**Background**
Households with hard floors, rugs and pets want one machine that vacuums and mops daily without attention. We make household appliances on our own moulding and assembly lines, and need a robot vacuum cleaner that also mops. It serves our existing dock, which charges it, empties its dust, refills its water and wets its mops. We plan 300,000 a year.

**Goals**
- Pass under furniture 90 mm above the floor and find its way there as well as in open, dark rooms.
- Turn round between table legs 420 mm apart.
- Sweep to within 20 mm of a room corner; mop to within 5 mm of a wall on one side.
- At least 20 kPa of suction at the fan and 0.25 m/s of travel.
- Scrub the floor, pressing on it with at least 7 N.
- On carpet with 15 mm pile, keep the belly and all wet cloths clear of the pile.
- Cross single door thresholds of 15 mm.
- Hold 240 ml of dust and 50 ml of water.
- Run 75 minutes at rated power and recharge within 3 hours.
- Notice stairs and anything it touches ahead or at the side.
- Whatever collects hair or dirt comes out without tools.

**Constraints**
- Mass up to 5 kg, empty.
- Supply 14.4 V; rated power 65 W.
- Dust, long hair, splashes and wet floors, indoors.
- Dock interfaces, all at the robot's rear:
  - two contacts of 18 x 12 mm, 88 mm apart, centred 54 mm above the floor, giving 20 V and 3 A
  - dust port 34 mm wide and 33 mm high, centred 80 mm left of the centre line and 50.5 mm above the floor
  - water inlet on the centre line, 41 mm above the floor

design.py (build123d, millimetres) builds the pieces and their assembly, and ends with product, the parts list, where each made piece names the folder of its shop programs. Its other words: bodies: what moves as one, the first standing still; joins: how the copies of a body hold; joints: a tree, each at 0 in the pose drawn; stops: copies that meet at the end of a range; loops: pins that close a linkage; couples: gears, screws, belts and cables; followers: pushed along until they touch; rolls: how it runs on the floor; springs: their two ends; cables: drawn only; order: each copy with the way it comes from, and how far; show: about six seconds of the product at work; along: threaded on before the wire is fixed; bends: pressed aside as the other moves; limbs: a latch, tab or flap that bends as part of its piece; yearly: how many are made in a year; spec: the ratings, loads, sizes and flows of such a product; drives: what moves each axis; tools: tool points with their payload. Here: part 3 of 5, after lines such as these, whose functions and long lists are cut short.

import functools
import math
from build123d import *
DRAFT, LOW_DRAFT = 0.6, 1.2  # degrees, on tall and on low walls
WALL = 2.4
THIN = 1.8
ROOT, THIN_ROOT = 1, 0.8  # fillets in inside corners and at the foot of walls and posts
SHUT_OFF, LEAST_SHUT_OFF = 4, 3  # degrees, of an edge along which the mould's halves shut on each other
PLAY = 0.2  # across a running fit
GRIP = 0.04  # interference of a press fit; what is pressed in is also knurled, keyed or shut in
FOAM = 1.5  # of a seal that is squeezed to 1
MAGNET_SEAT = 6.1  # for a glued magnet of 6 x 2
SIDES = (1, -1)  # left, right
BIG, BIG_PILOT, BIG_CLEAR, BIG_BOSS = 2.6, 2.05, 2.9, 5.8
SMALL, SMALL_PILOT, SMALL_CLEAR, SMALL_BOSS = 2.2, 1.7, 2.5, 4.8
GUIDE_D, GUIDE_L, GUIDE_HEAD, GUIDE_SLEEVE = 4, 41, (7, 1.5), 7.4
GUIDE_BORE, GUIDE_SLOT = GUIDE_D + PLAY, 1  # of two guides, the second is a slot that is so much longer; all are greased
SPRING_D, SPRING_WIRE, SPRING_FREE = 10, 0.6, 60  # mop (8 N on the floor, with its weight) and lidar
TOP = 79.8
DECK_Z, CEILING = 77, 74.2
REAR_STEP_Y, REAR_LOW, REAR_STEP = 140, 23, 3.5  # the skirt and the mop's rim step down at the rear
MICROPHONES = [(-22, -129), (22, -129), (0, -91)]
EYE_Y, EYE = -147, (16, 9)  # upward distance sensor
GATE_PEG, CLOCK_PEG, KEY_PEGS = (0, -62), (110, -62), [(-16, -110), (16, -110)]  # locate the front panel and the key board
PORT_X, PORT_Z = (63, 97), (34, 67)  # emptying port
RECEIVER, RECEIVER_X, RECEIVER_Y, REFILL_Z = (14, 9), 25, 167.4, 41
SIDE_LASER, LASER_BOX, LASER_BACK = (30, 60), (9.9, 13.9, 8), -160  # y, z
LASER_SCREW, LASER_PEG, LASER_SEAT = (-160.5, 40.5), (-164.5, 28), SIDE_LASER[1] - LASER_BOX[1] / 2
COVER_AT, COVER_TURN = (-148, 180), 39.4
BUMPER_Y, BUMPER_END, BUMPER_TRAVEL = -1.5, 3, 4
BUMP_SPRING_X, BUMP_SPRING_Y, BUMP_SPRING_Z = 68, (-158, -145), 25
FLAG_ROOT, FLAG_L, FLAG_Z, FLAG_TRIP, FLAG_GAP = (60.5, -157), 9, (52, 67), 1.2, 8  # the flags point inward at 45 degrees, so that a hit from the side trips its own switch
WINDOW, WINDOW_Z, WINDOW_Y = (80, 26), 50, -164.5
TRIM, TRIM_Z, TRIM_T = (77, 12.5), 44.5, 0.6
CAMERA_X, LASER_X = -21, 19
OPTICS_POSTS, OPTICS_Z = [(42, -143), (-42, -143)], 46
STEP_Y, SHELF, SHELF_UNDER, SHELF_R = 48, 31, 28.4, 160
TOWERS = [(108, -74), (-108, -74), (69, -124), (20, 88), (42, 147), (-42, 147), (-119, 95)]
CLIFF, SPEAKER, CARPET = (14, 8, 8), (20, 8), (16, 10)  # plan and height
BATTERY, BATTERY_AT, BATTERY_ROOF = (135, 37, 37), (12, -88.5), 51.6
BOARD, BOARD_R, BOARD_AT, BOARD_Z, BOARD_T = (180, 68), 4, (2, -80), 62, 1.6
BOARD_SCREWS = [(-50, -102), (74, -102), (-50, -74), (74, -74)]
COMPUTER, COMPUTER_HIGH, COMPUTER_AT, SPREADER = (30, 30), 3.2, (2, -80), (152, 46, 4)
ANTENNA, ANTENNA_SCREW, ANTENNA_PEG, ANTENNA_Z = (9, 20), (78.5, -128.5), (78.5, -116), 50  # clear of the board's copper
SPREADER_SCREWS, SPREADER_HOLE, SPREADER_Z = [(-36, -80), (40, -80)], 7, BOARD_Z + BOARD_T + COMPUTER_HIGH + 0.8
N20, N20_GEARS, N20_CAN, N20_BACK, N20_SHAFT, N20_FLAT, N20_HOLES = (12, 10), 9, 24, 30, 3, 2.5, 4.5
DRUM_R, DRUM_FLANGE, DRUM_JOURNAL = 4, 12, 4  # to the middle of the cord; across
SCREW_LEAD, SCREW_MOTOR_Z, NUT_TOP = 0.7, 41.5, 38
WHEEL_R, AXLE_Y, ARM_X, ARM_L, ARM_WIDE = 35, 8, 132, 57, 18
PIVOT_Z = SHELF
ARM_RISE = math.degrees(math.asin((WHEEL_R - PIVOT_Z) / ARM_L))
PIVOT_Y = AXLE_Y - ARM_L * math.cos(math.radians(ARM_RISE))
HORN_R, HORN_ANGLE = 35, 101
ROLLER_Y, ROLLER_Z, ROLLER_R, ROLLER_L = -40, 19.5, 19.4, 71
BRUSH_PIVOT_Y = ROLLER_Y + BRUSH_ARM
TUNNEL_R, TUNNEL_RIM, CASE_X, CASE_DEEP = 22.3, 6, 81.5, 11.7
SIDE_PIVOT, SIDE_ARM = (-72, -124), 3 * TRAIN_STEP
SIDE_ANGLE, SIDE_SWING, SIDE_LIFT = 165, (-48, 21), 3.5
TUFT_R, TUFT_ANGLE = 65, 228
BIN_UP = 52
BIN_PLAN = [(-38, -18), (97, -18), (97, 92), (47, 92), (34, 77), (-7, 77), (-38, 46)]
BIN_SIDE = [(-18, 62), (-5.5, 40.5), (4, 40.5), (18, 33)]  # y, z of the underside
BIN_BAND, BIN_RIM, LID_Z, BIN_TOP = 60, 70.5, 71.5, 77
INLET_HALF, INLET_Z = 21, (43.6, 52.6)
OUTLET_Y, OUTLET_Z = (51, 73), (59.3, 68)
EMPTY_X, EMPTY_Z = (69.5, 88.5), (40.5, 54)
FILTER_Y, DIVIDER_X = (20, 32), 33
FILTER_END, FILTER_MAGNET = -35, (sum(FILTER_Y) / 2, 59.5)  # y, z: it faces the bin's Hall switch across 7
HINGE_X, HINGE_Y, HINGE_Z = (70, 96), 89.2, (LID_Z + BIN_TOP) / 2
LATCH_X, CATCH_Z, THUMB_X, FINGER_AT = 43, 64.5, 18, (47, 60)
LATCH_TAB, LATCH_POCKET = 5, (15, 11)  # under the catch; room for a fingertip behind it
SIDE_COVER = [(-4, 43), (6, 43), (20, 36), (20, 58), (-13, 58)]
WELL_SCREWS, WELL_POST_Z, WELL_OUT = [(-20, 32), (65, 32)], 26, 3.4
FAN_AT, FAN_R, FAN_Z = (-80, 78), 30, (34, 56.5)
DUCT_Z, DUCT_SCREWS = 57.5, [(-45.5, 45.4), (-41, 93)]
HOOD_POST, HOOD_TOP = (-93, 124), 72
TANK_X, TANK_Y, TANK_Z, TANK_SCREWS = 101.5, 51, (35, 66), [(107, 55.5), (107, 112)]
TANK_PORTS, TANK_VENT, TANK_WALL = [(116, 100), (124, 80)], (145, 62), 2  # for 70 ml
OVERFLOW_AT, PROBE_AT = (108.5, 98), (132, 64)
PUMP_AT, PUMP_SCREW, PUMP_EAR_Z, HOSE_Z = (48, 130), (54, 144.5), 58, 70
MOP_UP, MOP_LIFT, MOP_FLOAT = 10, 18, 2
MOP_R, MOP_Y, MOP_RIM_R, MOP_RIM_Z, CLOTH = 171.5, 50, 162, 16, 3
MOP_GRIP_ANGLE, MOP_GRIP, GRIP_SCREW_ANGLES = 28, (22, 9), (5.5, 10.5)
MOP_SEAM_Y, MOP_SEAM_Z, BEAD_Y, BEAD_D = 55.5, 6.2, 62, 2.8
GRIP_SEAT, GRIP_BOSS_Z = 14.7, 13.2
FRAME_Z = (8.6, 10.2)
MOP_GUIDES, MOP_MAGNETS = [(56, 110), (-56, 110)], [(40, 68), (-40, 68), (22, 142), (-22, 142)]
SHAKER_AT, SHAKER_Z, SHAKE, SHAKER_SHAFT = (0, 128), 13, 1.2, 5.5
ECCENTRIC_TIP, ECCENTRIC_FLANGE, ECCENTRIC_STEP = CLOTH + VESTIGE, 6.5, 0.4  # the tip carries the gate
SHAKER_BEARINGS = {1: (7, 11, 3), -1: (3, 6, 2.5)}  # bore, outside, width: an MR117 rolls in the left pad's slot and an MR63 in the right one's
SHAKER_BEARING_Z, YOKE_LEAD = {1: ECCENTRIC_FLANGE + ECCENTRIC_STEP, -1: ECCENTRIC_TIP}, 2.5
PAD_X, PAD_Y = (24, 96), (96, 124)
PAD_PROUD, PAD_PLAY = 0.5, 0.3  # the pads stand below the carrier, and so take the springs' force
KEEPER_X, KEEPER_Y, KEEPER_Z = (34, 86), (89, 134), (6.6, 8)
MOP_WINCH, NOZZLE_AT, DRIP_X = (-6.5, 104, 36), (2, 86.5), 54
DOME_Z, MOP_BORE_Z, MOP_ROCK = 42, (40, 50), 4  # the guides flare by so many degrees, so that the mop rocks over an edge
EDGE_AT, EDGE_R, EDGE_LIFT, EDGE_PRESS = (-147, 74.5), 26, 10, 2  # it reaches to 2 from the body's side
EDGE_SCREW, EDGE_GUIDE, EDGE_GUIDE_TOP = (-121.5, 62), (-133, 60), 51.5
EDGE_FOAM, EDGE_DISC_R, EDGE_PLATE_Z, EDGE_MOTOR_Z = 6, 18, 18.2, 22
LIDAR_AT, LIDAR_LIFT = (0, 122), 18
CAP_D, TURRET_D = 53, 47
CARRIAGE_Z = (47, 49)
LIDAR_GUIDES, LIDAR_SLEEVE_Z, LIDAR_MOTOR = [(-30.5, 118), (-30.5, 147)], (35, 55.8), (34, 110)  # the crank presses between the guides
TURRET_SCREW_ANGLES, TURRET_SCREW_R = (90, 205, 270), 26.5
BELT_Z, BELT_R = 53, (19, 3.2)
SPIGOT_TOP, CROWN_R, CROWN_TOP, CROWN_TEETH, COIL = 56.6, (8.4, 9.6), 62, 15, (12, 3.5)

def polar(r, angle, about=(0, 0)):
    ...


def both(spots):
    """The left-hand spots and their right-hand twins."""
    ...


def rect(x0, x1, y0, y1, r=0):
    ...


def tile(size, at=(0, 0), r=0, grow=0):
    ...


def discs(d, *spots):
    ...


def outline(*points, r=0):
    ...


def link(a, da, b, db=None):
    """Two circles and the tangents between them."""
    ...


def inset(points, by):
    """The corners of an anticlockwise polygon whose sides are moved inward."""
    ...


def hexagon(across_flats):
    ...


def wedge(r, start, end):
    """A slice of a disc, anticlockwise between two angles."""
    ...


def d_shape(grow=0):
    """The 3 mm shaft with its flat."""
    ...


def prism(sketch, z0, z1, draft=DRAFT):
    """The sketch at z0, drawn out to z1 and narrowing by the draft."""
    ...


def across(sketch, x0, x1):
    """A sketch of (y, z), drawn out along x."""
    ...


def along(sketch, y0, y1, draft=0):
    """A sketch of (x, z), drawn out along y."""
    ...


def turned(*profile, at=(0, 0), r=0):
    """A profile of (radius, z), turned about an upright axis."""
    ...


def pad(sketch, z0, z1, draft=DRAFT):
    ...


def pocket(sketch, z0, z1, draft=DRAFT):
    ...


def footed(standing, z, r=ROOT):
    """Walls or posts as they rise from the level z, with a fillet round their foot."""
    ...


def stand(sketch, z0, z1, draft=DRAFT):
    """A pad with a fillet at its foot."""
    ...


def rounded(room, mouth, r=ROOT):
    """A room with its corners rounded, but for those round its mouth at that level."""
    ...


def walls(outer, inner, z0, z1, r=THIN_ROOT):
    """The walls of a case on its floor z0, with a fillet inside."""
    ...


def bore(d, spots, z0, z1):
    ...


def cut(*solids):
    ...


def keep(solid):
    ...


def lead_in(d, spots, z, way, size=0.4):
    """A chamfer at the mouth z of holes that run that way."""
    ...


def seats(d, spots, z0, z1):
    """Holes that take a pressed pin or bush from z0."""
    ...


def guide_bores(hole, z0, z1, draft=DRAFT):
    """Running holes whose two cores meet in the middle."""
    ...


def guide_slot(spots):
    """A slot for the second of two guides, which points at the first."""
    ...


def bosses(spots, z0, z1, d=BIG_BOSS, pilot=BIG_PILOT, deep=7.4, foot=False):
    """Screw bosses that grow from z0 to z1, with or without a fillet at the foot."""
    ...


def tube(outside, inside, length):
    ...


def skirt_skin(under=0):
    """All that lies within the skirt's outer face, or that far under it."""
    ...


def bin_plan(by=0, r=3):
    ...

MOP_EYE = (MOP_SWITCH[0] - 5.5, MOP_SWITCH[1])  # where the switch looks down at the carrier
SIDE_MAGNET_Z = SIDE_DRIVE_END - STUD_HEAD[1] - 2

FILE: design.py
def make_side_brush_hub():
    with BuildPart() as p:
        add(turned((0, 5), (4.7, 5), (4.8, 7.8), (9.4, 7.8), (9.5, 5), (11.5, 5), (11.4, 9.6), (5.6, 10.4), (5.5, 14.4), (0, 14.4)))
        pad(link((-13, 0), 6.4, (13, 0)) - discs(19.6), 5, 9.4)
        for side in SIDES:
            pocket(rect(side * 8, side * 18, -1.55, 1.55), 5, 7.8, 0)  # takes a tuft
        pocket(hexagon(6.8 + 0.1), 14.4, SIDE_MAGNET_Z + 2, LOW_DRAFT)
        bore(MAGNET_SEAT, [(0, 0)], SIDE_MAGNET_Z + 2, SIDE_MAGNET_Z)
    return p.part


def make_tuft():
    with BuildPart() as p:
        rows = [(10, 0, 6.5, 3, 2.5), (16.5, 0, 6.5, 3, 2.5), (22, 0.3, 3.8, 3.2, 2.4), (34, 1.4, 2.5, 4, 2.3), (48, 1.6, 1.7, 6, 2.2), (TUFT_R, -1.5, 1.3, 9.5, 2.2)]  # radius, aside, height, width, depth
        for r, y, z, wide, deep in rows:
            with BuildSketch(Plane.YZ.offset(r)), Locations((y, z)):
                Rectangle(wide, deep)
        loft(ruled=True)
    return p.part


# ---------------------------------------------------------------- bin

BIN_FRONT, BIN_FLOOR = BIN_PLAN[0][1], BIN_SIDE[-1][1] + THIN
SLOPE = math.degrees(math.atan2(BIN_SIDE[1][0] - BIN_SIDE[0][0], BIN_SIDE[0][1] - BIN_SIDE[1][1]))  # of the wall with the inlet
RECESSES = [(THUMB_X - 10, THUMB_X + 10), (LATCH_X - 9, LATCH_X + 9)]  # for the thumb and the latch
LUGS = [(HINGE_X[0], HINGE_X[0] + 4), (HINGE_X[1] - 4, BIN_PLAN[1][0] + 1)]
LUG_LEDGE = 1.2
CORNER = Location(((BIN_PLAN[-1][0] + BIN_PLAN[-2][0]) / 2, (BIN_PLAN[-1][1] + BIN_PLAN[-2][1]) / 2, 0), (0, 0, 45))  # the bin's cut corner; y points out


def recess(x0, x1, grow=0):
    return rect(x0 - grow, x1 + grow, BIN_FRONT - 5, BIN_FRONT + 4 + grow, r=2 + grow / 2)


def divider():
    """The wall of the clean side."""
    return rect(DIVIDER_X, DIVIDER_X + 2, FILTER_Y[0] - 2, 80)


def bin_side(by=0, r=0):
    """All that lies above the bin's underside, or that far inside it."""
    knee, foot = BIN_SIDE[0], BIN_SIDE[1]
    start = (2 * knee[0] - foot[0], 2 * knee[1] - foot[1])
    return across(outline(*inset([start, *BIN_SIDE[1:], (120, BIN_SIDE[-1][1]), (120, start[1])], by), r=r), -60, 120)


def bin_room(by=0, r=0):
    """The bin's outer shape, or that far inside it, with that fillet round its floor."""
    band, below = (prism(bin_plan(by + step, 3.2 - by), *z) & bin_side(by, 2 * r) for step, z in ((0, (BIN_RIM, BIN_BAND + by)), (0.8, (BIN_BAND + by, 30))))
    return band + (rounded(below, BIN_BAND + by, r) if r else below)


def inlet():
    middle = sum(INLET_Z) / 2
    return along(tile((2 * INLET_HALF, INLET_Z[1] - INLET_Z[0]), (0, middle), r=3), -30, 0)


def bin_ports():
    """What the bin's side cores sweep: front, rear, left and right."""
    left = across(outline(*inset(SIDE_COVER, 2.5), r=1.5), 90, 115)
    hinge_pin = across(discs(2.5 - GRIP / 2, (HINGE_Y, HINGE_Z)), HINGE_X[0] - 1, 115)
    return (inlet() & prism(rect(-40, 40, -40, -2), 0, 70, 0), along(rect(*EMPTY_X, *EMPTY_Z, r=3), 83, 110), Part([left, hinge_pin]),
            across(rect(*OUTLET_Y, *OUTLET_Z, r=2), -55, -6))


def make_bin(ports=True):
    with BuildPart() as p:
        add(bin_room())
        add(prism(bin_plan(0, 3.2), BIN_RIM, OUTLET_Z[0] - 4) & prism(tile((40, 8)), BIN_RIM, 50).moved(CORNER))  # land for the outlet's seal
        room = bin_room(THIN, THIN / 2)
        for xs in RECESSES:
            pocket(recess(*xs), 45, BIN_RIM)
            room -= prism(recess(*xs, THIN), 44, BIN_RIM + 1)
        finger = lambda grow: rect(LATCH_X - LATCH_POCKET[0] / 2 - grow, LATCH_X + LATCH_POCKET[0] / 2 + grow, BIN_FRONT - 5, BIN_FRONT + LATCH_POCKET[1] + grow, r=2 + grow)
        pocket(finger(0), CATCH_Z, 35, -DRAFT)
        cut(room - prism(finger(THIN), CATCH_Z + THIN, 35, -DRAFT))
        pad(rect(LATCH_X - 5, LATCH_X + 5, BIN_FRONT + 2.85, BIN_FRONT + 4.2), BIN_RIM, CATCH_Z)  # the latch's lip
        within = bin_room(1)
        add(footed(prism(divider(), BIN_FLOOR, BIN_RIM), BIN_FLOOR, THIN_ROOT) & within)
        for y in (FILTER_Y[0] - 1.1, FILTER_Y[1] + 1.1):
            add([prism(rect(x0, x1, y - 1, y + 1), 33, BIN_RIM - 0.5) & within for x0, x1 in ((-40, -32), (DIVIDER_X - 4, DIVIDER_X + 1))])  # the filter's guides
        for x0, x1 in LUGS:
            add(across(link((HINGE_Y, HINGE_Z), 5, (HINGE_Y, BIN_RIM - 1), 5.2), 0, 100) & prism(rect(x0, x1, 80, 100) & bin_plan(0.1, 3.1), BIN_RIM, BIN_TOP + 1, LOW_DRAFT))
            add(prism(rect(x0 - LUG_LEDGE, x1 + LUG_LEDGE, HINGE_Y - 2.8 - LUG_LEDGE, 93), BIN_RIM, 33, -DRAFT) & within)  # carries the lid's seal round the lug
        if ports:
            cut(*bin_ports())
    return p.part


def lid_pin_room():
    return across(discs(2.5 + PLAY, (HINGE_Y, HINGE_Z)), HINGE_X[0] + 2, 115)


def make_bin_lid(ports=True):
    with BuildPart() as p:
        pad(bin_plan(0, 3.2), LID_Z, BIN_TOP)
        pocket(bin_plan(THIN, 1.4), LID_Z, BIN_TOP - THIN)
        pad(rect(DIVIDER_X, DIVIDER_X + 2, FILTER_Y[0] - 2, 76) + rect(-37, DIVIDER_X + 1, sum(FILTER_Y) / 2 - 1, sum(FILTER_Y) / 2 + 1), BIN_TOP - 1, LID_Z)  # shuts the clean side
        grips = tile((19, 12), (THUMB_X, BIN_FRONT + 1), r=4) + tile((22, 14), FINGER_AT, r=6.5)
        walls = tile((23.6, 15.6), (THUMB_X, BIN_FRONT + 1), r=5.8) + tile((25.6, 17.6), FINGER_AT, r=8.3) + recess(*RECESSES[1], 2.2)
        add(prism(walls, BIN_TOP - 1, LID_Z) & prism(bin_plan(0.5), LID_Z, BIN_TOP))
        pocket(grips, BIN_TOP, LID_Z + 1.4)
        pocket(recess(*RECESSES[1], 0.4), LID_Z, BIN_TOP - THIN)
        pocket(rect(LATCH_X - 5, LATCH_X + 5, BIN_FRONT + 2.6, BIN_FRONT + 4.1), BIN_TOP, LID_Z, 0)
        hook = [(1.4, BIN_TOP - 1), (2.6, BIN_TOP - 1), (2.7, CATCH_Z - 0.1), (3.7, CATCH_Z - 0.1), (3.7, CATCH_Z - 0.8), (2.7, CATCH_Z - 3), (2.65, CATCH_Z - LATCH_TAB), (1.6, CATCH_Z - LATCH_TAB)]
        shoulder, tip = 5, 5 - (BIN_TOP - THIN - CATCH_Z + LATCH_TAB) * math.tan(math.radians(LEAST_SHUT_OFF))
        edge = [(shoulder, BIN_TOP), (shoulder, BIN_TOP - THIN), (tip, CATCH_Z - LATCH_TAB)]
        taper = along(outline(*((LATCH_X + side * x, z) for side in SIDES for x, z in edge[::side])), BIN_FRONT, 0)
        add(across(outline(*((BIN_FRONT + y, z) for y, z in hook)), LATCH_X - 6, LATCH_X + 6) & taper)
        pad(rect(LUGS[0][1], LUGS[1][0], HINGE_Y - 2.6, HINGE_Y + 2), BIN_TOP - 1, LID_Z)  # knuckle
        add([prism(rect(x0 - 1.9, x1 + 1.9, HINGE_Y - 4.7, 91), BIN_TOP - 1, LID_Z) & prism(bin_plan(0.5), LID_Z, BIN_TOP) for x0, x1 in LUGS])  # presses the seal round the lugs
        cut(across(rect(HINGE_Y, 95, LID_Z - 1, BIN_TOP + 1) - discs(5.6, (HINGE_Y, HINGE_Z)), 0, 100))
        pocket(Sketch() + [rect(x0 - 0.3, x1 + 0.3, HINGE_Y - 3.1, 95) for x0, x1 in LUGS], BIN_TOP, LID_Z, 0)
        if ports:
            cut(lid_pin_room())
    return p.part


def make_bin_side_cover():
    with BuildPart() as p:
        pad(outline(*SIDE_COVER, r=2), 0, 1.2, 0)
        pad(outline(*inset(SIDE_COVER, 2.6), r=1.4) - outline(*inset(SIDE_COVER, 3.8), r=0.5), 0, -1.6, 0)
        pad(rect(0, 1.2, 46.4, 54.6) + rect(6, 7.2, 46.4, 54.6), 0, -1.6, 0)
    return p.part


def make_inlet_flap():
    with BuildPart() as p:
        pad(tile((2 * INLET_HALF + 4, 14.4), r=3), 0, 1, 0)
    return p.part


def make_emptying_flap():
    with BuildPart() as p:
        pad(tile((EMPTY_X[1] - EMPTY_X[0] + 3, EMPTY_Z[1] - EMPTY_Z[0] + 4), r=3), 0, 1, 0)
    return p.part


def make_flap_plate():
    """Spans the emptying port, so that the fan cannot draw the flap through it."""
    with BuildPart() as p:
        pad(rect(-10.7, 10.7, -8.45, 5.5, r=2.7), 0, 0.4, 0)
    return p.part


def well_ports():
    """What the well's side cores sweep: from the brush, to the dock and to the fan."""
    return (along(rect(0.5 - INLET_HALF, INLET_HALF - 0.5, INLET_Z[0] - 0.6, INLET_Z[1] - 0.2, r=2), -35, -3), along(rect(EMPTY_X[0] - 2, EMPTY_X[1] + 2, EMPTY_Z[0] - 2, EMPTY_Z[1] + 3, r=3), 88, 110),
            across(rect(*OUTLET_Y, *OUTLET_Z, r=2), -60, -6))


def make_bin_well(ports=True):
    with BuildPart() as p:
        add(well_outside() & bin_side(-2.8) & prism(rect(-60, 120, -40, 120), SHELF, TOP, 0))
        pad(discs(9.4, *WELL_SCREWS), SHELF, WELL_POST_Z)
        cut(rounded(prism(bin_plan(-1, 4), CEILING, 20) & bin_side(-1, 2 * ROOT) & prism(rect(-60, 120, -40, 120), BIN_SIDE[-1][1], TOP, 0), CEILING))
        pocket(discs(5.8, *WELL_SCREWS), 34, WELL_POST_Z + THIN)
        pocket(rect(-45, BIN_PLAN[0][0] - 2.3, -8, 19), SHELF, 47)  # room for the brush motor's end
        bore(BIG_CLEAR, WELL_SCREWS, WELL_POST_Z, WELL_POST_Z + THIN)
        if ports:
            cut(*well_ports())
    return p.part


def port_seal(opening, wide, thick):
    with BuildPart() as p:
        pad(tile(opening, r=1.5, grow=wide) - tile(opening, r=1.5), 0, thick, 0)
    return p.part


def make_inlet_seal():
    return port_seal((2 * INLET_HALF, 11), 3, FOAM)


def make_outlet_seal():
    return port_seal((32.6, 9), 3, FOAM)


def make_emptying_seal():
    return port_seal((EMPTY_X[1] - EMPTY_X[0] + 4, EMPTY_Z[1] - EMPTY_Z[0] + 5), 2.8, 2.5)


def make_lid_seal():
    lugs = lambda grow: [rect(x0 - grow, x1 + grow, HINGE_Y - 2.6 - grow, 95) for x0, x1 in LUGS]
    with BuildPart() as p:
        inside = bin_plan(THIN + 0.2, 1.4) - [recess(*xs, THIN + 0.2) for xs in RECESSES] - divider() - lugs(2.2)
        pad(bin_plan(0, 3.2) - [recess(*xs) for xs in RECESSES] - lugs(0.1) - rect(LATCH_X - 9, LATCH_X + 9, BIN_FRONT, BIN_FRONT + 4.2) - inside, 0, FOAM, 0)
    return p.part


# ---------------------------------------------------------------- air and water

def duct_plan(by=0):
    """From the well's corner to the fan's inlet."""
    corner = lambda x, y: tuple((CORNER * Pos(x, y)).position)[:2]
    sides = inset([corner(17.5, -3), polar(19, 80, FAN_AT), polar(19, 250, FAN_AT), corner(-19.5, -3)], by)
    return outline(*sides) + discs(39 - 2 * by, FAN_AT)


def well_outside():
    return prism(bin_plan(-WELL_OUT, 6), CEILING, 20)


def make_fan_duct():
    with BuildPart() as p:
        pad(duct_plan() + [link(spot, 7, (spot[0] - 4, 70)) for spot in DUCT_SCREWS], DUCT_Z, DUCT_Z + THIN, LOW_DRAFT)
        walls(duct_plan(0.06), duct_plan(WALL), DUCT_Z + THIN, CEILING - 1.8)
        bore(29, [FAN_AT], DUCT_Z, DUCT_Z + THIN)
        bore(BIG_CLEAR, DUCT_SCREWS, DUCT_Z, DUCT_Z + THIN)
        cut(well_outside())
    return p.part


def make_fan_duct_lid():
    with BuildPart() as p:
        pad(duct_plan(), CEILING - 1.8, CEILING - 0.2, 0)
        pad(duct_plan(2.2) - duct_plan(3.4), CEILING - 1.8, CEILING - 3.3, 0)  # shear joint
        cut(well_outside())
    return p.part


def make_fan_gasket():
    return tube(38, 29, 1.5)


def make_fan_cradle():
    with BuildPart() as p:
        add(turned((17, SHELF), (24, SHELF), (23.9, FAN_Z[0]), (17.1, FAN_Z[0])))
    return p.part


HOOD = [(-113.5, 104), (-85.5, 104), (-80, 142), (-59.4, 152), (-59.4, 175), (-113.5, 140)]


def make_exhaust_hood():
    with BuildPart() as p:
        pad(outline(*HOOD), SHELF, HOOD_TOP)
        cut(rounded(prism(outline(*inset(HOOD, WALL)), SHELF, HOOD_TOP - THIN), SHELF))
        keep(prism(discs(343.4), SHELF, HOOD_TOP))
        pocket(rect(HOOD[0][0] - 2, HOOD[0][0] + 5, 129.2, 135), SHELF, HOOD_TOP - THIN, 2)  # bevels on the side walls' ends, so that the mould parts aslant across them
        pocket(rect(-5, 2, 0, 4).rotate(Axis.Z, 45).translate((HOOD[3][0] - 0.8, 160.6, 0)), SHELF, HOOD_TOP - THIN, 1)
        pocket(discs(400) - discs(2 * SHELF_R), SHELF, 35, SHUT_OFF)  # clears the mop
        pocket(rect(-110.5, -87.5, 102, 108.7) + discs(2 * FAN_R + 0.7, FAN_AT), FAN_Z[1] + 0.3, SHELF, -LEAST_SHUT_OFF)  # the fan's outlet
        bore(BIG_CLEAR, [HOOD_POST], HOOD_TOP, HOOD_TOP - THIN)
    return p.part

def make_muffler():
    with BuildPart() as p:
        pad(outline((-108.5, 108), (-89, 108), (-84, 143), (-95, 139), (-108.5, 128), r=2) - discs(8, HOOD_POST), 0, 6, 0)
    return p.part


def make_emptying_duct():
    with BuildPart() as p:
        size, middle = (PORT_X[1] - PORT_X[0] - 2, PORT_Z[1] - PORT_Z[0] - 3), (sum(PORT_X) / 2 + 0.5, sum(PORT_Z) / 2 - 0.4)
        add(along(tile(size, middle, r=4), 170, 90, 0.5))
        flange = rect(PORT_X[0] - 1.5, PORT_X[1] + 1.5, PORT_Z[0] + 0.3, PORT_Z[1] + 1.5, r=3) - rect(PORT_X[0] + 5.5, PORT_X[1] - 5.5, PORT_Z[1] - 1.8, TOP)
        add(along(flange, 130, 170) - skirt_skin(WALL + 2.3))  # closes the port's edge from within
        cut(along(tile(size, middle, r=4, grow=-WALL), 170, 90, 0.5), well_outside())
        keep(skirt_skin(WALL + 0.3))
    return p.part


def tank_plan(by=0):
    return discs(338 - 2 * by) & rect(TANK_X + by, 200, TANK_Y + by, 128 - by)


def tank_wall(by):
    return tank_plan(by) - [rect(TANK_X - 5, x + 3.6 + by, y - 3.6 - by - 5 * (y < 80), y + 3.6 + by) for x, y in TANK_SCREWS]


def make_water_tank():
    with BuildPart() as p:
        pad(tank_plan(), TANK_Z[0], TANK_Z[0] + 1.6, 0)
        pad(tank_wall(0.05) - tank_wall(TANK_WALL), TANK_Z[0] + 1.6, TANK_Z[1])
        bore(BIG_CLEAR, TANK_SCREWS, TANK_Z[0], TANK_Z[0] + 1.6)
        pad(discs(6.6, OVERFLOW_AT), TANK_Z[0] + 1.6, TANK_Z[1] - 2.5)  # standpipe: what the dock fills in too much runs off through the mop
        pad(discs(6.8, OVERFLOW_AT), TANK_Z[0], SHELF - 2)
        pocket(discs(3.4, OVERFLOW_AT), TANK_Z[0], TANK_Z[1] - 2.5)
        seats(4, [OVERFLOW_AT], SHELF - 2, TANK_Z[0])
    return p.part


def make_tank_lid():
    with BuildPart() as p:
        pad(tank_wall(0.05), TANK_Z[1], TANK_Z[1] + 1.6, 0)
        pad(tank_wall(TANK_WALL - 0.25) - tank_wall(TANK_WALL + 1.1), TANK_Z[1], TANK_Z[1] - 2, 0)  # shear joint
        pad(discs(6.6, TANK_PORTS[0], PROBE_AT), TANK_Z[1], TANK_Z[1] - 3)
        pad(discs(6.6, TANK_PORTS[1]), TANK_Z[1], TANK_Z[0] + 3)  # dip tube
        seats(4, [*TANK_PORTS, PROBE_AT], TANK_Z[1] + 1.6, TANK_Z[1] - 3)
        bore(3.4, [TANK_PORTS[1]], TANK_Z[1] - 3, TANK_Z[0] + 3)
        bore(2, [TANK_VENT], TANK_Z[1], TANK_Z[1] + 1.6)  # under a membrane that lets only air through
    return p.part


# ---------------------------------------------------------------- mop

def edge_bay(by=0):
    """What the mop leaves to the edge mop and its lift."""
    return discs(2 * (EDGE_R + 2 + by), EDGE_AT) + rect(-200, EDGE_SCREW[0] + 6.5 + by, 0, EDGE_AT[1] + by, r=6 + by)


def mop_plan(by=0):
    return (discs(2 * (MOP_R - by)) & rect(-200, 200, MOP_Y + by, 200)) - edge_bay(by)


def pad_plan(side, grow=0):
    return rect(side * (PAD_X[0] - grow), side * (PAD_X[1] + grow), PAD_Y[0] - grow, PAD_Y[1] + grow, r=3 + grow)


def pad_windows(play):
    """The room in which the pads shake."""
    return Sketch() + [rect(side * (PAD_X[0] - 2 * SHAKE - 2 * play), side * (PAD_X[1] + 2 * play), PAD_Y[0] - play, PAD_Y[1] + play, r=3) for side in SIDES]


def keeper_plan(x=0, grow=0):
    return rect(x - 3 - grow, x + 3 + grow, KEEPER_Y[0] - grow, KEEPER_Y[1] + grow, r=1)


def under_rim(by=0):
    """All that lies under the top of the mop's rim, or that far under it."""
    high, low = MOP_RIM_Z - by, MOP_RIM_Z - REAR_STEP - by
    return across(outline((0, 0), (200, 0), (200, low), (REAR_STEP_Y + 2 - by / 2, low), (REAR_STEP_Y - 2 - by / 2, high), (0, high)), -200, 200)


def bead_section(grow=0):
    r, z = BEAD_D / 2 + grow, CLOTH + BEAD_D / 2
    return discs(2 * r, (BEAD_Y, z)) + rect(BEAD_Y - r, BEAD_Y + r, CLOTH - grow, z)


def grip_screws(turn=0):
    return [polar(MOP_R - 4.8, turn + angle) for angle in GRIP_SCREW_ANGLES]


def make_mop_carrier():
    floor, screws = CLOTH + 1.6, grip_screws(MOP_GRIP_ANGLE)
    with BuildPart() as p:
        pad(mop_plan(), CLOTH, floor)
        pad(mop_plan() - mop_plan(1.8), CLOTH, MOP_SEAM_Z)
        pad(mop_plan(0.4) - mop_plan(1.8), floor, 8)
        add(prism(mop_plan(0.4) - discs(2 * MOP_RIM_R), floor, MOP_RIM_Z + 1) & under_rim())
        cut(rounded(prism(mop_plan(2.2) - discs(2 * MOP_RIM_R + 3.6), CLOTH, MOP_RIM_Z) & under_rim(THIN), CLOTH, THIN_ROOT))
        pocket(rect(0, 200, MOP_SEAM_Y - 0.4, MOP_SEAM_Y + 0.4) - discs(2 * MOP_R - 1.8), MOP_RIM_Z, MOP_SEAM_Z)
        pocket(tile((12, MOP_GRIP[0]), (MOP_R + 0.5, 0)).rotate(Axis.Z, MOP_GRIP_ANGLE), MOP_RIM_Z - THIN, CLOTH, -SHUT_OFF)
        pad(discs(7, *screws), MOP_RIM_Z - 1, GRIP_BOSS_Z, 0)
        bore(4.5, screws, MOP_RIM_Z, GRIP_SEAT)
        bore(SMALL_CLEAR, screws, GRIP_SEAT, GRIP_BOSS_Z)
        ribs = [rect(x - 0.7, x + 0.7, MOP_Y + 1, 90) for x in (-110, -85, -60, -20, 20, 60, 85, 110, 135)] + [rect(-110, 135.7, y - 0.7, y + 0.7) for y in (76, 90)] + [rect(-88, 88, 134.3, 135.7) - rect(-30, 30, 100, 150)]
        pad(Sketch() + ribs + (rect(-200, 200, BEAD_Y - 3.2, BEAD_Y + 3.2) & mop_plan(1) & discs(2 * MOP_RIM_R + 2)), floor, 7.4, 0)
        deck = mop_plan(1) & discs(2 * MOP_RIM_R + 2) - rect(-101, 101, PAD_Y[0] - 4, PAD_Y[1] + 15, r=4)
        add(prism(deck, floor, floor + 4, 0) - rounded(prism(discs(2 * MOP_RIM_R + 0.1), floor + 2, MOP_RIM_Z, -DRAFT), MOP_RIM_Z, THIN_ROOT))
        pad(discs(12, *MOP_MAGNETS), floor, 7.6)
        bore(9.2, MOP_MAGNETS, 7.6, 6.4)
        bore(MAGNET_SEAT, MOP_MAGNETS, 6.4, 4.4)
        for x in (side * x for side in SIDES for x in KEEPER_X):  # seats for the keepers
            pad(rect(x - 3, x + 3, PAD_Y[1] + 4, KEEPER_Y[1] + 0.6), floor, KEEPER_Z[0], 0)
            pocket(keeper_plan(x, 0.1), KEEPER_Z[1], KEEPER_Z[0], 0)
        pocket(pad_windows(PAD_PLAY) + discs(14.6, SHAKER_AT), floor, CLOTH, 0)
        drips = both([(DRIP_X, NOZZLE_AT[1])])
        pocket(link(drips[0], 4, drips[1]), 7.4, floor + 0.2, 0)  # gutter to both shaking zones
        bore(2.5, drips, floor + 0.2, CLOTH)
        cut(across(bead_section(0.15), -200, 200))  # takes the cloth's bead
    return p.part


GRIP_Z = (MOP_RIM_Z - THIN - MOP_GRIP[1] - 0.5, MOP_RIM_Z - THIN - 0.1)


def grip_mouth():
    """What the grip's side core sweeps."""
    mouth = tile((MOP_GRIP[0] - 2.6, MOP_GRIP[1] - 2), (0, sum(GRIP_Z) / 2), r=1.6)
    return prism(mouth, MOP_R - 0.1, MOP_R - 4.7, 15).transform_shape(Plane.YZ.reverse_transform)


def make_mop_grip(ports=True):
    half, screws = MOP_GRIP[0] / 2 - 0.1, grip_screws()
    with BuildPart() as p:
        pad(rect(MOP_R - 5.9, MOP_R - 0.3, -half, half), *GRIP_Z)
        pad(link((MOP_R - 4.6, half - 0.5), 1.8, screws[0]) + link(screws[0], 1.8, screws[1]) + discs(SMALL_BOSS + 0.2, *screws), GRIP_Z[0], GRIP_BOSS_Z)  # a tail in the hollow rim
        bore(SMALL_PILOT, screws, GRIP_BOSS_Z, GRIP_BOSS_Z - 6.2)
        if ports:
            cut(grip_mouth())
    return p.part


def make_cloth_bead():
    with BuildPart() as p:
        add(across(bead_section(), EDGE_SCREW[0] + 8, 200) & prism(mop_plan(0.3), 0, MOP_RIM_Z, 0))
    return p.part


def make_mop_cloth():
    with BuildPart() as p:
        pad((discs(2 * MOP_R + 1) & rect(-200, 200, MOP_Y + 8, 200)) - edge_bay() - pad_windows(PAD_PLAY), 0, CLOTH, 0)
    return p.part


def make_pad_cloth():
    with BuildPart() as p:
        pad(tile((PAD_X[1] - PAD_X[0], PAD_Y[1] - PAD_Y[0]), r=3), 0, CLOTH, 0)
    return p.part


def make_pad_keeper():
    """Shuts a pad into the carrier and presses it on the floor."""
    with BuildPart() as p:
        pad(keeper_plan(), *KEEPER_Z, 0)
    return p.part


def mop_pad(side, yoke_z):
    slot = SHAKER_BEARINGS[side][1]
    (x, y), half, top = (side * SHAKE, SHAKER_AT[1]), (slot + PLAY) / 2, yoke_z + 1.6
    track = lambda grow: link((x, y - SHAKE - 0.1), slot + PLAY + 2 * grow, (x, y + SHAKE + 0.1))
    with BuildPart() as p:
        pad(pad_plan(side, 2.7), 4.7, KEEPER_Z[0] - 0.1, 0)
        pad(pad_plan(side), 4.7, CLOTH - PAD_PROUD, 0)
        pocket(pad_plan(side, -1.6), KEEPER_Z[0], 4.2, 0)
        pad(tile((slot + 7, slot + 10), (x, y), r=4) + rect(0, side * 19, y - 9, y - 1), yoke_z, top, 0)
        pad(rect(side * 17, side * (PAD_X[0] - 1), y - 9, y - 1), 4.7, top, 0)
        pocket(track(0), yoke_z, top, 0)
        if side > 0:  # the bearings find their slots at any angle: here by a funnel, below by a wide chamfer over a collar
            for way in SIDES:
                add(along(outline((x + way * half, top), (x + way * (half + 2.85), top), (x + way * (half + 2.8), top + 2.6), (x + way * (half + YOKE_LEAD), top + 2.6)), y - 2.5, y + 2.5))
        else:
            pad(track(1.5) - track(0), yoke_z, ECCENTRIC_TIP, 0)
            pocket(track(YOKE_LEAD), top, yoke_z, math.degrees(math.atan2(YOKE_LEAD, top - yoke_z)))
    return p.part


def make_left_mop_pad():
    return mop_pad(1, 6.7)


def make_right_mop_pad():
    return mop_pad(-1, 4.7)


def make_mop_eccentric():
    """Two opposite journals; a ball bearing is pressed on each, up to a shoulder on the flange between them."""
    upper, lower = ((SHAKER_BEARINGS[side][0] + GRIP) / 2 for side in SIDES)
    seat, top, hub = SHAKER_BEARING_Z[1], SHAKER_BEARING_Z[1] + SHAKER_BEARINGS[1][2], SHAKER_Z - 1.6
    tip, shoulder, flange, step = ECCENTRIC_TIP, ECCENTRIC_TIP + SHAKER_BEARINGS[-1][2], ECCENTRIC_FLANGE, ECCENTRIC_STEP
    with BuildPart() as p:
        add(turned((0, tip), (lower - 0.3, tip), (lower, tip + 0.3), (lower, shoulder), (lower + step, shoulder), (lower + step, flange + step / 2), (0, flange + step / 2), at=(-SHAKE, 0)))
        add(turned((0, flange), (upper + step, flange), (upper + step, seat), (upper, seat), (upper, top - 0.3), (upper - 0.3, top), (0, top), at=(SHAKE, 0)))
        pad(discs(4), top, hub, 0)
        seats(2, [(0, 0)], hub, SHAKER_Z - SHAKER_SHAFT - 0.1)
    return p.part


MOP_CORD = (MOP_WINCH[0] + 7, MOP_WINCH[1] + DRUM_R)


def make_mop_frame():
    with BuildPart() as p:
        pad(outline((-47, 61), (47, 61), (66, 100), (66, 122), (32, 150), (-32, 150), (-66, 122), (-66, 100), r=5), *FRAME_Z)
        bore(7, [TOWERS[3], MOP_EYE], *FRAME_Z)  # for the driver, and for the switch that sees the carrier
        pad(discs(27, SHAKER_AT), FRAME_Z[1], SHAKER_Z)
        pocket(discs(23, SHAKER_AT), FRAME_Z[0], SHAKER_Z - 1.6)
        bore(6.1, [SHAKER_AT], SHAKER_Z, SHAKER_Z - 1.6)
        bore(2.2, [(0, SHAKER_AT[1] + side * 8.5) for side in SIDES], SHAKER_Z, SHAKER_Z - 1.6)
        pad(discs(8, *MOP_GUIDES), FRAME_Z[1], MOP_BORE_Z[0] - MOP_LIFT)
        pocket(discs(GUIDE_D + 0.7, *MOP_GUIDES), MOP_BORE_Z[0] - MOP_LIFT, MOP_BORE_Z[0] - MOP_LIFT - 3)
        seats(GUIDE_D, MOP_GUIDES, MOP_BORE_Z[0] - MOP_LIFT - 3, MOP_BORE_Z[1] + MOP_FLOAT - GUIDE_L)
        pad(discs(9, *MOP_MAGNETS), FRAME_Z[0], 6.4)
        bore(MAGNET_SEAT, MOP_MAGNETS, 6.4, 8.4)
        pad(discs(4.4, NOZZLE_AT), FRAME_Z[1], 12.5)
        pad(discs(2.8, NOZZLE_AT), 12.5, 17)  # the hose is stretched over it
        bore(1.2, [NOZZLE_AT], 17, 12.5)
        bore(1.8, [NOZZLE_AT], 12.5, FRAME_Z[0])
        bore(1.4, [MOP_CORD], *FRAME_Z)
    return p.part


def make_mop_spring():
    return tube(SPRING_D, SPRING_D - 2 * SPRING_WIRE, DOME_Z - FRAME_Z[1] - MOP_UP)


# ---------------------------------------------------------------- edge mop

EDGE_WAY = math.degrees(math.atan2(EDGE_AT[1], EDGE_AT[0]))


def edge_cup(grow=0):
    """The sleeve that keeps splashes out of the motor's gears."""
    return tile((N20[1] + 3, N20[0] + 3), r=1.6, grow=grow).rotate(Axis.Z, EDGE_WAY).translate((*EDGE_AT, 0))


def make_edge_carriage():
    z, nut = EDGE_PLATE_Z, NUT_TOP - EDGE_LIFT
    with BuildPart() as p:
        pad(link(EDGE_SCREW, 10, EDGE_AT, 12) + link(EDGE_GUIDE, 9, EDGE_AT, 12) + link(EDGE_GUIDE, 9, EDGE_SCREW, 10) + edge_cup(0.1), z - 2.4, z, 0)
        pad(edge_cup(), z, EDGE_MOTOR_Z + N20_GEARS + 1, 0.5)
        pocket(edge_cup(-1.3), EDGE_MOTOR_Z, EDGE_MOTOR_Z + N20_GEARS + 1, -0.5)
        pocket(tile((N20[1] - 0.6, N20[0] + 0.6), r=1.5).rotate(Axis.Z, EDGE_WAY).translate((*EDGE_AT, 0)), z - 2.4, EDGE_MOTOR_Z - THIN)
        pad(discs(9, EDGE_SCREW), z, nut)
        pad(discs(8, EDGE_GUIDE), z - 2.4, EDGE_GUIDE_TOP + EDGE_PRESS - GUIDE_L - 0.6)
        seats(5, [EDGE_SCREW], nut, nut - 5)
        pocket(discs(4.7, EDGE_SCREW), z - 2.4, nut - 5)
        seats(GUIDE_D, [EDGE_GUIDE], z, EDGE_GUIDE_TOP + EDGE_PRESS - GUIDE_L - 0.6)
        bore(4.2, [EDGE_AT], EDGE_MOTOR_Z - THIN, EDGE_MOTOR_Z)
        bore(1.8, [polar(side * N20_HOLES, EDGE_WAY + 90, EDGE_AT) for side in SIDES], EDGE_MOTOR_Z - THIN, EDGE_MOTOR_Z)
    return p.part


def make_edge_disc():
    sole, tip = CLOTH + EDGE_FOAM, EDGE_MOTOR_Z - 10
    with BuildPart() as p:
        add(turned((0, sole), (EDGE_DISC_R, sole), (EDGE_DISC_R - 0.1, sole + 1.8), (5, sole + 2.6), (3.2, tip + 6.4), (0, tip + 6.4)))
        pocket(d_shape(0.05), tip + 6.4, tip, 0)
        bore(MAGNET_SEAT, [(0, 0)], sole, tip)  # a magnet holds on to the shaft's end
        lead_in(N20_SHAFT, [(0, 0)], tip + 6.4, -1, 0.3)
    return p.part


def make_edge_cushion():
    """Soft foam, squeezed by 2: it follows the floor and gives way at a wall."""
    with BuildPart() as p:
        pad(discs(2 * EDGE_R - 2), 0, EDGE_FOAM, 0)
    return p.part


def make_edge_cloth():
    with BuildPart() as p:
        pad(discs(2 * EDGE_R), 0, CLOTH, 0)
    return p.part


# ---------------------------------------------------------------- lidar

TURRET_SCREWS = [polar(TURRET_SCREW_R, angle, LIDAR_AT) for angle in TURRET_SCREW_ANGLES]
BELT_WAY = math.degrees(math.atan2(LIDAR_MOTOR[1] - LIDAR_AT[1], LIDAR_MOTOR[0] - LIDAR_AT[0]))
LIDAR_MOTOR_SCREWS = [polar(side * 8.5, BELT_WAY + 90, LIDAR_MOTOR) for side in SIDES]
HEAD_SCREWS = [(0, 14), (0, -14)]


def make_lidar_carriage():
    with BuildPart() as p:
        (x, front), rear = LIDAR_GUIDES[0], LIDAR_GUIDES[1][1]
        plate = discs(TURRET_D + 1, LIDAR_AT) + link(LIDAR_MOTOR, 25, LIDAR_AT, 30) + [link(spot, SPRING_D + 1, (x + 20, (spot[1] + LIDAR_AT[1]) / 2), 16) for spot in LIDAR_GUIDES]
        pad(plate + [link(spot, 7, LIDAR_AT, 14) for spot in TURRET_SCREWS] + rect(x - 2.6, -15, front, rear), *CARRIAGE_Z, 0)
        pad(discs(23, LIDAR_AT), CARRIAGE_Z[1], 50, LOW_DRAFT)
        pad(discs(19.96, LIDAR_AT), 50, SPIGOT_TOP)  # the bearing's seat, with room for the adhesive
        cut(rounded(prism(discs(16.5, LIDAR_AT), CARRIAGE_Z[0], SPIGOT_TOP - 1.6, LOW_DRAFT), CARRIAGE_Z[0], THIN_ROOT))
        bore(5, [LIDAR_AT], SPIGOT_TOP - 1.6, SPIGOT_TOP)
        step = 360 / CROWN_TEETH
        crown = Sketch() + [wedge(CROWN_R[1], step * k, step * (k + (0.6 if k else 0.35))) - discs(2 * CROWN_R[0]) for k in range(CROWN_TEETH)]
        pad(crown.translate((*LIDAR_AT, 0)), SPIGOT_TOP, CROWN_TOP, 0.5)
        pad(discs(COIL[0] + 2.2, LIDAR_AT) - discs(COIL[0] + 0.1, LIDAR_AT), SPIGOT_TOP, SPIGOT_TOP + 1, 0)  # centres the coil, above the bearing's steel
        sleeves = discs(GUIDE_SLEEVE + 0.6, *LIDAR_GUIDES)
        pad(sleeves, CARRIAGE_Z[0], LIDAR_SLEEVE_Z[0])  # the springs seat round these
        stand(sleeves, CARRIAGE_Z[1], LIDAR_SLEEVE_Z[1])
        pocket(discs(GUIDE_BORE, LIDAR_GUIDES[0]), *LIDAR_SLEEVE_Z, 0)  # drilled
        guide_bores(guide_slot(LIDAR_GUIDES), *LIDAR_SLEEVE_Z)
        lead_in(GUIDE_BORE, LIDAR_GUIDES[:1], LIDAR_SLEEVE_Z[0], 1)
        bore(6.1, [LIDAR_MOTOR], *CARRIAGE_Z)
        bore(2.2, LIDAR_MOTOR_SCREWS, *CARRIAGE_Z)
        bore(SMALL_CLEAR, TURRET_SCREWS, *CARRIAGE_Z)
    return p.part


def make_lidar_turret():
    with BuildPart() as p:
        pad(discs(TURRET_D + 0.4, LIDAR_AT), CARRIAGE_Z[1], DECK_Z)
        pad(Sketch() + [link(spot, SMALL_BOSS + 0.4, polar(22, angle, LIDAR_AT)) for spot, angle in zip(TURRET_SCREWS, TURRET_SCREW_ANGLES)], CARRIAGE_Z[1], 55.6)
        cut(rounded(prism(discs(TURRET_D - 2.8, LIDAR_AT), CARRIAGE_Z[1], DECK_Z - 1.6), CARRIAGE_Z[1], THIN_ROOT))
        pocket(rect(10, 30, -14, 14).rotate(Axis.Z, BELT_WAY).translate((*LIDAR_AT, 0)), BELT_Z + 2.5, CARRIAGE_Z[1], -SHUT_OFF)  # for the belt
        bore(SMALL_PILOT, TURRET_SCREWS, CARRIAGE_Z[1], 54.4)
    return p.part


def make_lidar_cap():
    with BuildPart() as p:
        add(turned((0, DECK_Z), (TURRET_D / 2 + 0.05, DECK_Z), (TURRET_D / 2 + 0.1, DECK_Z - 1.2), (TURRET_D / 2 + 1.2, DECK_Z - 1.2), (CAP_D / 2, TOP - 1.4), (CAP_D / 2 - 0.05, TOP - 0.5), (CAP_D / 2 - 0.5, TOP), (0, TOP), at=LIDAR_AT))
    return p.part


def make_lidar_rotor():
    with BuildPart() as p:
        r = BELT_R[0]
        add(turned((16.05, 51), (16.4, 50.6), (r - 0.3, 50.6), (r, BELT_Z), (r - 0.4, 59), (11, 59), (11, 57.4), (14.6, 57.4), (14.6, 57), (16.05, 57)))
        bosses(HEAD_SCREWS, 59, 64, SMALL_BOSS, SMALL_PILOT, 5.9)
    return p.part


def make_lidar_pulley():
    with BuildPart() as p:
        r = BELT_R[1]
        add(turned((0, BELT_Z - 2.2), (r - 0.3, BELT_Z - 2.2), (r, BELT_Z), (r - 0.3, BELT_Z + 2.2), (0, BELT_Z + 2.2)))
        seats(2, [(0, 0)], BELT_Z - 2.2, BELT_Z + 2.2)
    return p.part


def make_lidar_crank():
    with BuildPart() as p:
        pin = (LIDAR_LIFT / 2, 0)
        pad(discs(7), 8, 2)
        pad(link((0, 0), 7.2, pin, 6), 8, 11, 0)
        pad(discs(4, pin), 11, 17, 0)
        pocket(d_shape(-GRIP / 2), 2, 10, 0)
        lead_in(N20_SHAFT, [(0, 0)], 2, 1, 0.3)
    return p.part


def make_lidar_spring():
    return tube(SPRING_D, SPRING_D - 2 * SPRING_WIRE, CARRIAGE_Z[0] - SHELF)


def make_bumper_spring():
    return tube(6, 5, BUMP_SPRING_Y[1] - BUMP_SPRING_Y[0] - 0.1)


# ---------------------------------------------------------------- electrics

def make_main_board():
    with BuildPart() as p:
        pad(tile(BOARD, r=BOARD_R), 0, BOARD_T, 0)
        bore(3.2, [(x - BOARD_AT[0], y - BOARD_AT[1]) for x, y in BOARD_SCREWS], 0, BOARD_T)
        bore(SPREADER_HOLE, [(x - BOARD_AT[0], y - BOARD_AT[1]) for x, y in SPREADER_SCREWS], 0, BOARD_T)
    return p.part


def make_heat_spreader():
    with BuildPart() as p:
        pad(tile(SPREADER[:2], r=4), 0, SPREADER[2], 0)
        bore(3.2, [(x - COMPUTER_AT[0], y - COMPUTER_AT[1]) for x, y in SPREADER_SCREWS], 0, SPREADER[2])
    return p.part


# ---------------------------------------------------------------- bought parts

def screw(d, length, head, high, point=0.0):
    with BuildPart() as p:
        add(turned((0, -length), (d / 10 if point else d * 0.38, -length), (d / 2, (point or d * 0.12) - length), (d / 2, 0), (head / 2, 0), (head / 2, high / 2), (head / 3, high), (0, high)))
        pocket(tile((head / 2, d / 4)) + tile((d / 4, head / 2)), high, high / 3, 0)
    return p.part


def pin(d, length):
    with BuildPart() as p:
        Cylinder(d / 2, length, align=(Align.CENTER, Align.CENTER, Align.MIN))
        chamfer(p.edges().filter_by(GeomType.CIRCLE), d / 10)
    return p.part


def flange_screw():
    with BuildPart() as p:
        add(screw(BIG, 6.5, 4.9, 2.6, 2.08))
        pad(discs(9), 0, 0.8, 0)
    return p.part


def shaker_ring(side, outer):
    inside, outside, wide = SHAKER_BEARINGS[side]
    middle = (inside + outside) / 2
    return tube(outside, middle - 0.2, wide) if outer else tube(middle - 0.6, inside, wide)


def make_magnet():
    with BuildPart() as p:
        Cylinder(3, 2, align=(Align.CENTER, Align.CENTER, Align.MIN))
        chamfer(p.edges().filter_by(GeomType.CIRCLE), 0.15)
    return p.part


def make_gear_motor():
    with BuildPart() as p:
        for z0, z1 in ((0, -1.5), (1 - N20_GEARS, -N20_GEARS)):
            pad(tile(N20), z0, z1, 0)
        pad(discs(2, (4.9, -3.9), (-4.9, 3.9)), -1.5, 1 - N20_GEARS, 0)
        pad(discs(5.8, (-1.8, -0.6)), 1 - N20_GEARS, -5, 0)
        pad(discs(4), 0, 0.8, 0)
        pad(discs(N20[0]) & tile(N20, grow=0.001), -N20_GEARS, -N20_CAN, 0)
        pad(discs(5), -N20_CAN, -N20_CAN - 1, 0)
        pad(tile(N20), -N20_CAN - 1, -N20_CAN - 2, 0)  # encoder board
        pad(discs(N20[1]), -N20_CAN - 2, -N20_BACK, 0)  # cap over its magnet
        bore(N20_SHAFT + 0.06, [(0, 0)], 0.8, -1.5)
        bore(1.6, [(N20_HOLES, 0), (-N20_HOLES, 0)], 0, -1.5)
    return p.part


def make_gear_motor_shaft(threaded=0):
    with BuildPart() as p:
        pad(discs(6.6), -4.5, -1.7, 0)  # last gear
        pad(discs(N20_SHAFT), -1.7, 2 if threaded else 1, 0)
        pad(discs(4), 2, threaded, 0) if threaded else pad(d_shape(), 1, 10, 0)
    return p.part


def can_motor(d, length, boss, boss_high, shaft, holes, thread, encoder=False):
    with BuildPart() as p:
        add(turned((0, -length), (d / 2 - 0.5, -length), (d / 2 - 0.5, 3 - length), (d / 2, 3 - length), (d / 2, -0.8), (d / 2 - 0.8, 0), (boss / 2, 0), (boss / 2, boss_high), (0, boss_high)))
        pad(discs(d / 3), -length, -length - 2, 0)
        pad(discs(d - 1), -length - 2, -length - 3.4, 0) if encoder else pad(tile((0.4, 2.4), (d / 3, 0)) + tile((0.4, 2.4), (-d / 3, 0)), -length, -length - 1.8, 0)
        bore(shaft + 0.04, [(0, 0)], boss_high, -3)
        bore(thread, [(holes, 0), (-holes, 0)], 0, -3)
    return p.part


def can_shaft(d, length):
    with BuildPart() as p:
        pad(discs(d), -2.9, length, 0)
    return p.part


def make_fan():
    with BuildPart() as p:
        pad(discs(2 * FAN_R) + rect(-FAN_R, -8, 0, 30), *FAN_Z, 0)
        pad(discs(28.6), FAN_Z[1], DUCT_Z + 1.5, 0)
        pad(discs(33), FAN_Z[0], SHELF + 0.5, 0)
        pocket(discs(2 * FAN_R - 3.2) + rect(1.6 - FAN_R, -9.6, 0, 31), 44, FAN_Z[1] - 1.5, 0)
        bore(25.6, [(0, 0)], DUCT_Z + 1.5, FAN_Z[1] - 1.5)
        pocket(discs(3.05), 44, 35, 0)
    return p.part


def make_impeller():
    with BuildPart() as p:
        pad(discs(3), 35.1, 50, 0)
        pad(discs(46), 44.5, 45.7, 0)
        pad(Sketch() + [outline((7, 0), (16, 5), (20, 11), (19.2, 11.4), (15.4, 5.7), (6.6, 0.8)).rotate(Axis.Z, 40 * k) for k in range(9)], 45.7, 54, 0)
    return p.part


def make_battery():
    with BuildPart() as p:
        add(across(tile(BATTERY[1:], (0, BATTERY[2] / 2), r=9), -BATTERY[0] / 2, BATTERY[0] / 2))
    return p.part


def make_pump():
    with BuildPart() as p:
        pad(discs(20), 0, 27, 0)
        pad(tile((20, 20), r=7), 27, 42, 0)
        ear = (PUMP_SCREW[0] - PUMP_AT[0], PUMP_SCREW[1] - PUMP_AT[1])
        pad(link((0, 0), 14, ear, 7), PUMP_EAR_Z - SHELF, PUMP_EAR_Z - SHELF + 2, 0)
        bore(BIG_CLEAR, [ear], PUMP_EAR_Z - SHELF, PUMP_EAR_Z - SHELF + 2)
        add(across(discs(2.4, (0, HOSE_Z - SHELF)), 0, 14))
        add(along(discs(2.4, (0, HOSE_Z - SHELF)), 0, -14))
    return p.part


def make_elbow():
    with BuildPart() as p:
        pad(discs(4), -4, 0, 0)
        pad(discs(6), 0, 6, 0)
        add(across(discs(2.4, (0, 2.4)), 0, 9))
        cut(prism(discs(2), -4, 3.4, 0), across(discs(1.4, (0, 2.4)), 0, 9))
    return p.part


def make_refill_valve():
    with BuildPart() as p:
        pad(discs(8), 0, 2.2, 0)
        pad(discs(10), 0, -7, 0)
        add(Solid.make_cylinder(1.2, 9, Plane((0, 0, -4), z_dir=(0, 1, 0))))
        bore(4, [(0, 0)], 2.2, -1)
    return p.part


def make_optics():
    front = WINDOW_Y + 0.4 + BUMPER_TRAVEL  # the camera sees 74 degrees through the trim
    with BuildPart() as p:
        add(along(tile((74, 22), (0, WINDOW_Z), r=2), front + 1.5, front + 10))
        add(along(discs(8, (CAMERA_X, TRIM_Z)) + tile((13, 5), (0, TRIM_Z), r=2) + tile((13, 7), (LASER_X, TRIM_Z), r=2) + discs(6, (-30, 55), (30, 55)), front, front + 1.5))
        pad(Sketch() + [link(spot, 7, (spot[0] * 0.8, front + 6.5)) for spot in OPTICS_POSTS], OPTICS_Z, OPTICS_Z + 2, 0)
        bore(BIG_CLEAR, OPTICS_POSTS, OPTICS_Z, OPTICS_Z + 2)
    return p.part


def make_key_board():
    with BuildPart() as p:
        pad(rect(-26, 26, -134, -86, r=3) + rect(-8, 8, EYE_Y - 5, -130), -1, 0, 0)
        pad(tile((10, 4.5), (0, EYE_Y)), 0, 1.8, 0)
        pad(Sketch() + [tile((4, 3), spot) for spot in MICROPHONES], -1, -2, 0)
        bore(2.1, KEY_PEGS, -1, 0)
    return p.part


def sensor_block(size, high, r=0.0):
    with BuildPart() as p:
        pad(tile(size, r=r), 0, high, 0)
    return p.part


def sensor_can(d, high):
    with BuildPart() as p:
        pad(discs(d), 0, high, 0)
    return p.part


def make_bumper_switch():
    half = FLAG_GAP / 2
    with BuildPart() as p:
        pad(rect(-half - 2.5, half + 2.5, -2, 2) + rect(-3, 3, 0, 12), -1.6, 0, 0)
        pad(Sketch() + [rect(side * half, side * (half + 2.5), -2, 2) for side in SIDES], -1.6, -9, 0)
        bore(SMALL_CLEAR, [(0, 9)], -1.6, 0)
    return p.part


def make_side_laser():
    with BuildPart() as p:
        add(across(tile(LASER_BOX[:2], SIDE_LASER, r=1), LASER_BACK, LASER_BACK - LASER_BOX[2]))
        pad(link(LASER_SCREW, 5.6, (LASER_BACK - 3, SIDE_LASER[0] + 2)), LASER_SEAT, LASER_SEAT + 1.6, 0)
        bore(SMALL_CLEAR, [LASER_SCREW], LASER_SEAT, LASER_SEAT + 1.6)
        bore(2, [LASER_PEG], LASER_SEAT, LASER_SEAT + 2)
    return p.part


def make_antenna():
    with BuildPart() as p:
        pad(tile(ANTENNA, (ANTENNA_PEG[0] + 0.7, ANTENNA_PEG[1] - 6.5), r=1), ANTENNA_Z, ANTENNA_Z + 1, 0)
        bore(SMALL_CLEAR, [ANTENNA_SCREW], ANTENNA_Z, ANTENNA_Z + 1)
        bore(2, [ANTENNA_PEG], ANTENNA_Z, ANTENNA_Z + 1)
    return p.part


def make_dock_receiver():
    with BuildPart() as p:
        pad(tile(RECEIVER, r=2), 0, 4.4, 0)
        pad(tile(RECEIVER, r=2, grow=1.2), 0, -1.2, 0)
    return p.part


def stud(d, length, head, high):
    with BuildPart() as p:
        add(turned((0, -length), (d / 2 - 0.3, -length), (d / 2, 0.3 - length), (d / 2, 0), (head / 2, 0), (head / 2, high), (0, high)))
    return p.part


def make_overflow_valve():
    with BuildPart() as p:
        pad(discs(4) - discs(2.4), 0, 6, 0)
    return p.part


def make_drop_switch():
    with BuildPart() as p:
        pad(rect(-3.5, 7.5, -4, 4), 0, 1.6, 0)
        pad(rect(3.5, 7.5, -3, 3), 1.6, 5, 0)
        bore(SMALL_CLEAR, [(0, 0)], 0, 1.6)
    return p.part


def make_speaker():
    with BuildPart() as p:
        add(turned((0, 1), (8.4, 0.5), (8.4, 0), (SPEAKER[0] / 2, 0), (SPEAKER[0] / 2, SPEAKER[1]), (0, SPEAKER[1])))
    return p.part


def make_lidar_head():
    with BuildPart() as p:
        pad(discs(38), 64, 65.2, 0)
        pad(rect(-14, 12, -10, 10, r=2), 65.2, 74, 0)
        add(across(discs(7, (5, 69.5)) + discs(5, (-5, 69.5)), 12, 17))
        pad(discs(COIL[0]), 64, SPIGOT_TOP + COIL[1] + 0.5, 0)  # receiving coil
        pad(rect(CROWN_R[0] - 1.8, CROWN_R[0] - 0.6, -1.5, 1.5) + rect(CROWN_R[1] + 0.6, CROWN_R[1] + 2, -1.5, 1.5), 64, CROWN_TOP - 2.4, 0)
        bore(SMALL_CLEAR, HEAD_SCREWS, 64, 65.2)
    return p.part


def make_lidar_belt():
    apart = (math.dist(LIDAR_AT, LIDAR_MOTOR), 0)
    with BuildPart() as p:
        pad(link((0, 0), 2 * BELT_R[0] + 2, apart, 2 * BELT_R[1] + 2) - link((0, 0), 2 * BELT_R[0], apart, 2 * BELT_R[1]), -1, 1, 0)
    return p.part


def make_filter():
    with BuildPart() as p:
        x0, x1, z0 = FILTER_END, DIVIDER_X - 0.1, BIN_FLOOR
        add(along((rect(x0, x1, z0, TOP, r=ROOT) & rect(x0, x1, z0, LID_Z)) - rect(x0 + 3, x1 - 3, z0 + 2.5, LID_Z - 2.5), *FILTER_Y))
        folds = [(x0 + 3 + (x1 - x0 - 6) * k / 20, FILTER_Y[k % 2] + (1.5, -1.5)[k % 2]) for k in range(21)]
        pad(outline(*((x, y + 1) for x, y in folds), *((x, y - 1) for x, y in folds[::-1])), z0 + 2.5, LID_Z - 2.5, 0)
        cut(across(discs(MAGNET_SEAT, FILTER_MAGNET), x0, x0 + 2))
    return p.part


# ---------------------------------------------------------------- places

HANDS = {"left": 1, "right": -1}
HERE = Location()


def frame(origin, x, z):
    return Plane(origin, x_dir=x, z_dir=z).location


def at(spots, z, base=HERE, over=False):
    """Places at spots of a frame, at the height z; over turns them upside down."""
    return [base * Pos(*spot, z) * Rot(180 * over, 0, 0) for spot in spots]


def gear_at(base, spot, z, angle, over=False):
    return base * Pos(*spot, z) * Rot(0, 0, angle) * Rot(180 * over, 0, 0)


def handed(spots, side):
    return [(x, side * y) for x, y in spots]


ARM = {side: frame((side * ARM_X, PIVOT_Y, PIVOT_Z), (0, *polar(1, ARM_RISE)), (side, 0, 0)) for side in SIDES}
CASE = {side: frame((side * CASE_X, BRUSH_PIVOT_Y, ROLLER_Z), (0, -1, 0), (side, 0, 0)) for side in SIDES}

SIDE_CASE = Pos(*SIDE_PIVOT) * Rot(0, 0, SIDE_ANGLE)
BIN, MOP, EDGE = Pos(0, 0, BIN_UP), Pos(0, 0, MOP_UP), Pos(0, 0, EDGE_LIFT)
COVER = Pos(*COVER_AT, 0.9 - DECK_Z) * Rot(0, 0, COVER_TURN)
HORN_AT = polar(HORN_R, HORN_ANGLE + ARM_RISE, (PIVOT_Y, PIVOT_Z))
SLOPE_FACE = Pos(0, *BIN_SIDE[1]) * Rot(SLOPE, 0, 0)  # the bin's inlet wall: y points in, z up the slope
INLET_FLAP = BIN * SLOPE_FACE * frame((0, THIN, 8.6), (-1, 0, 0), (0, 1, 0))
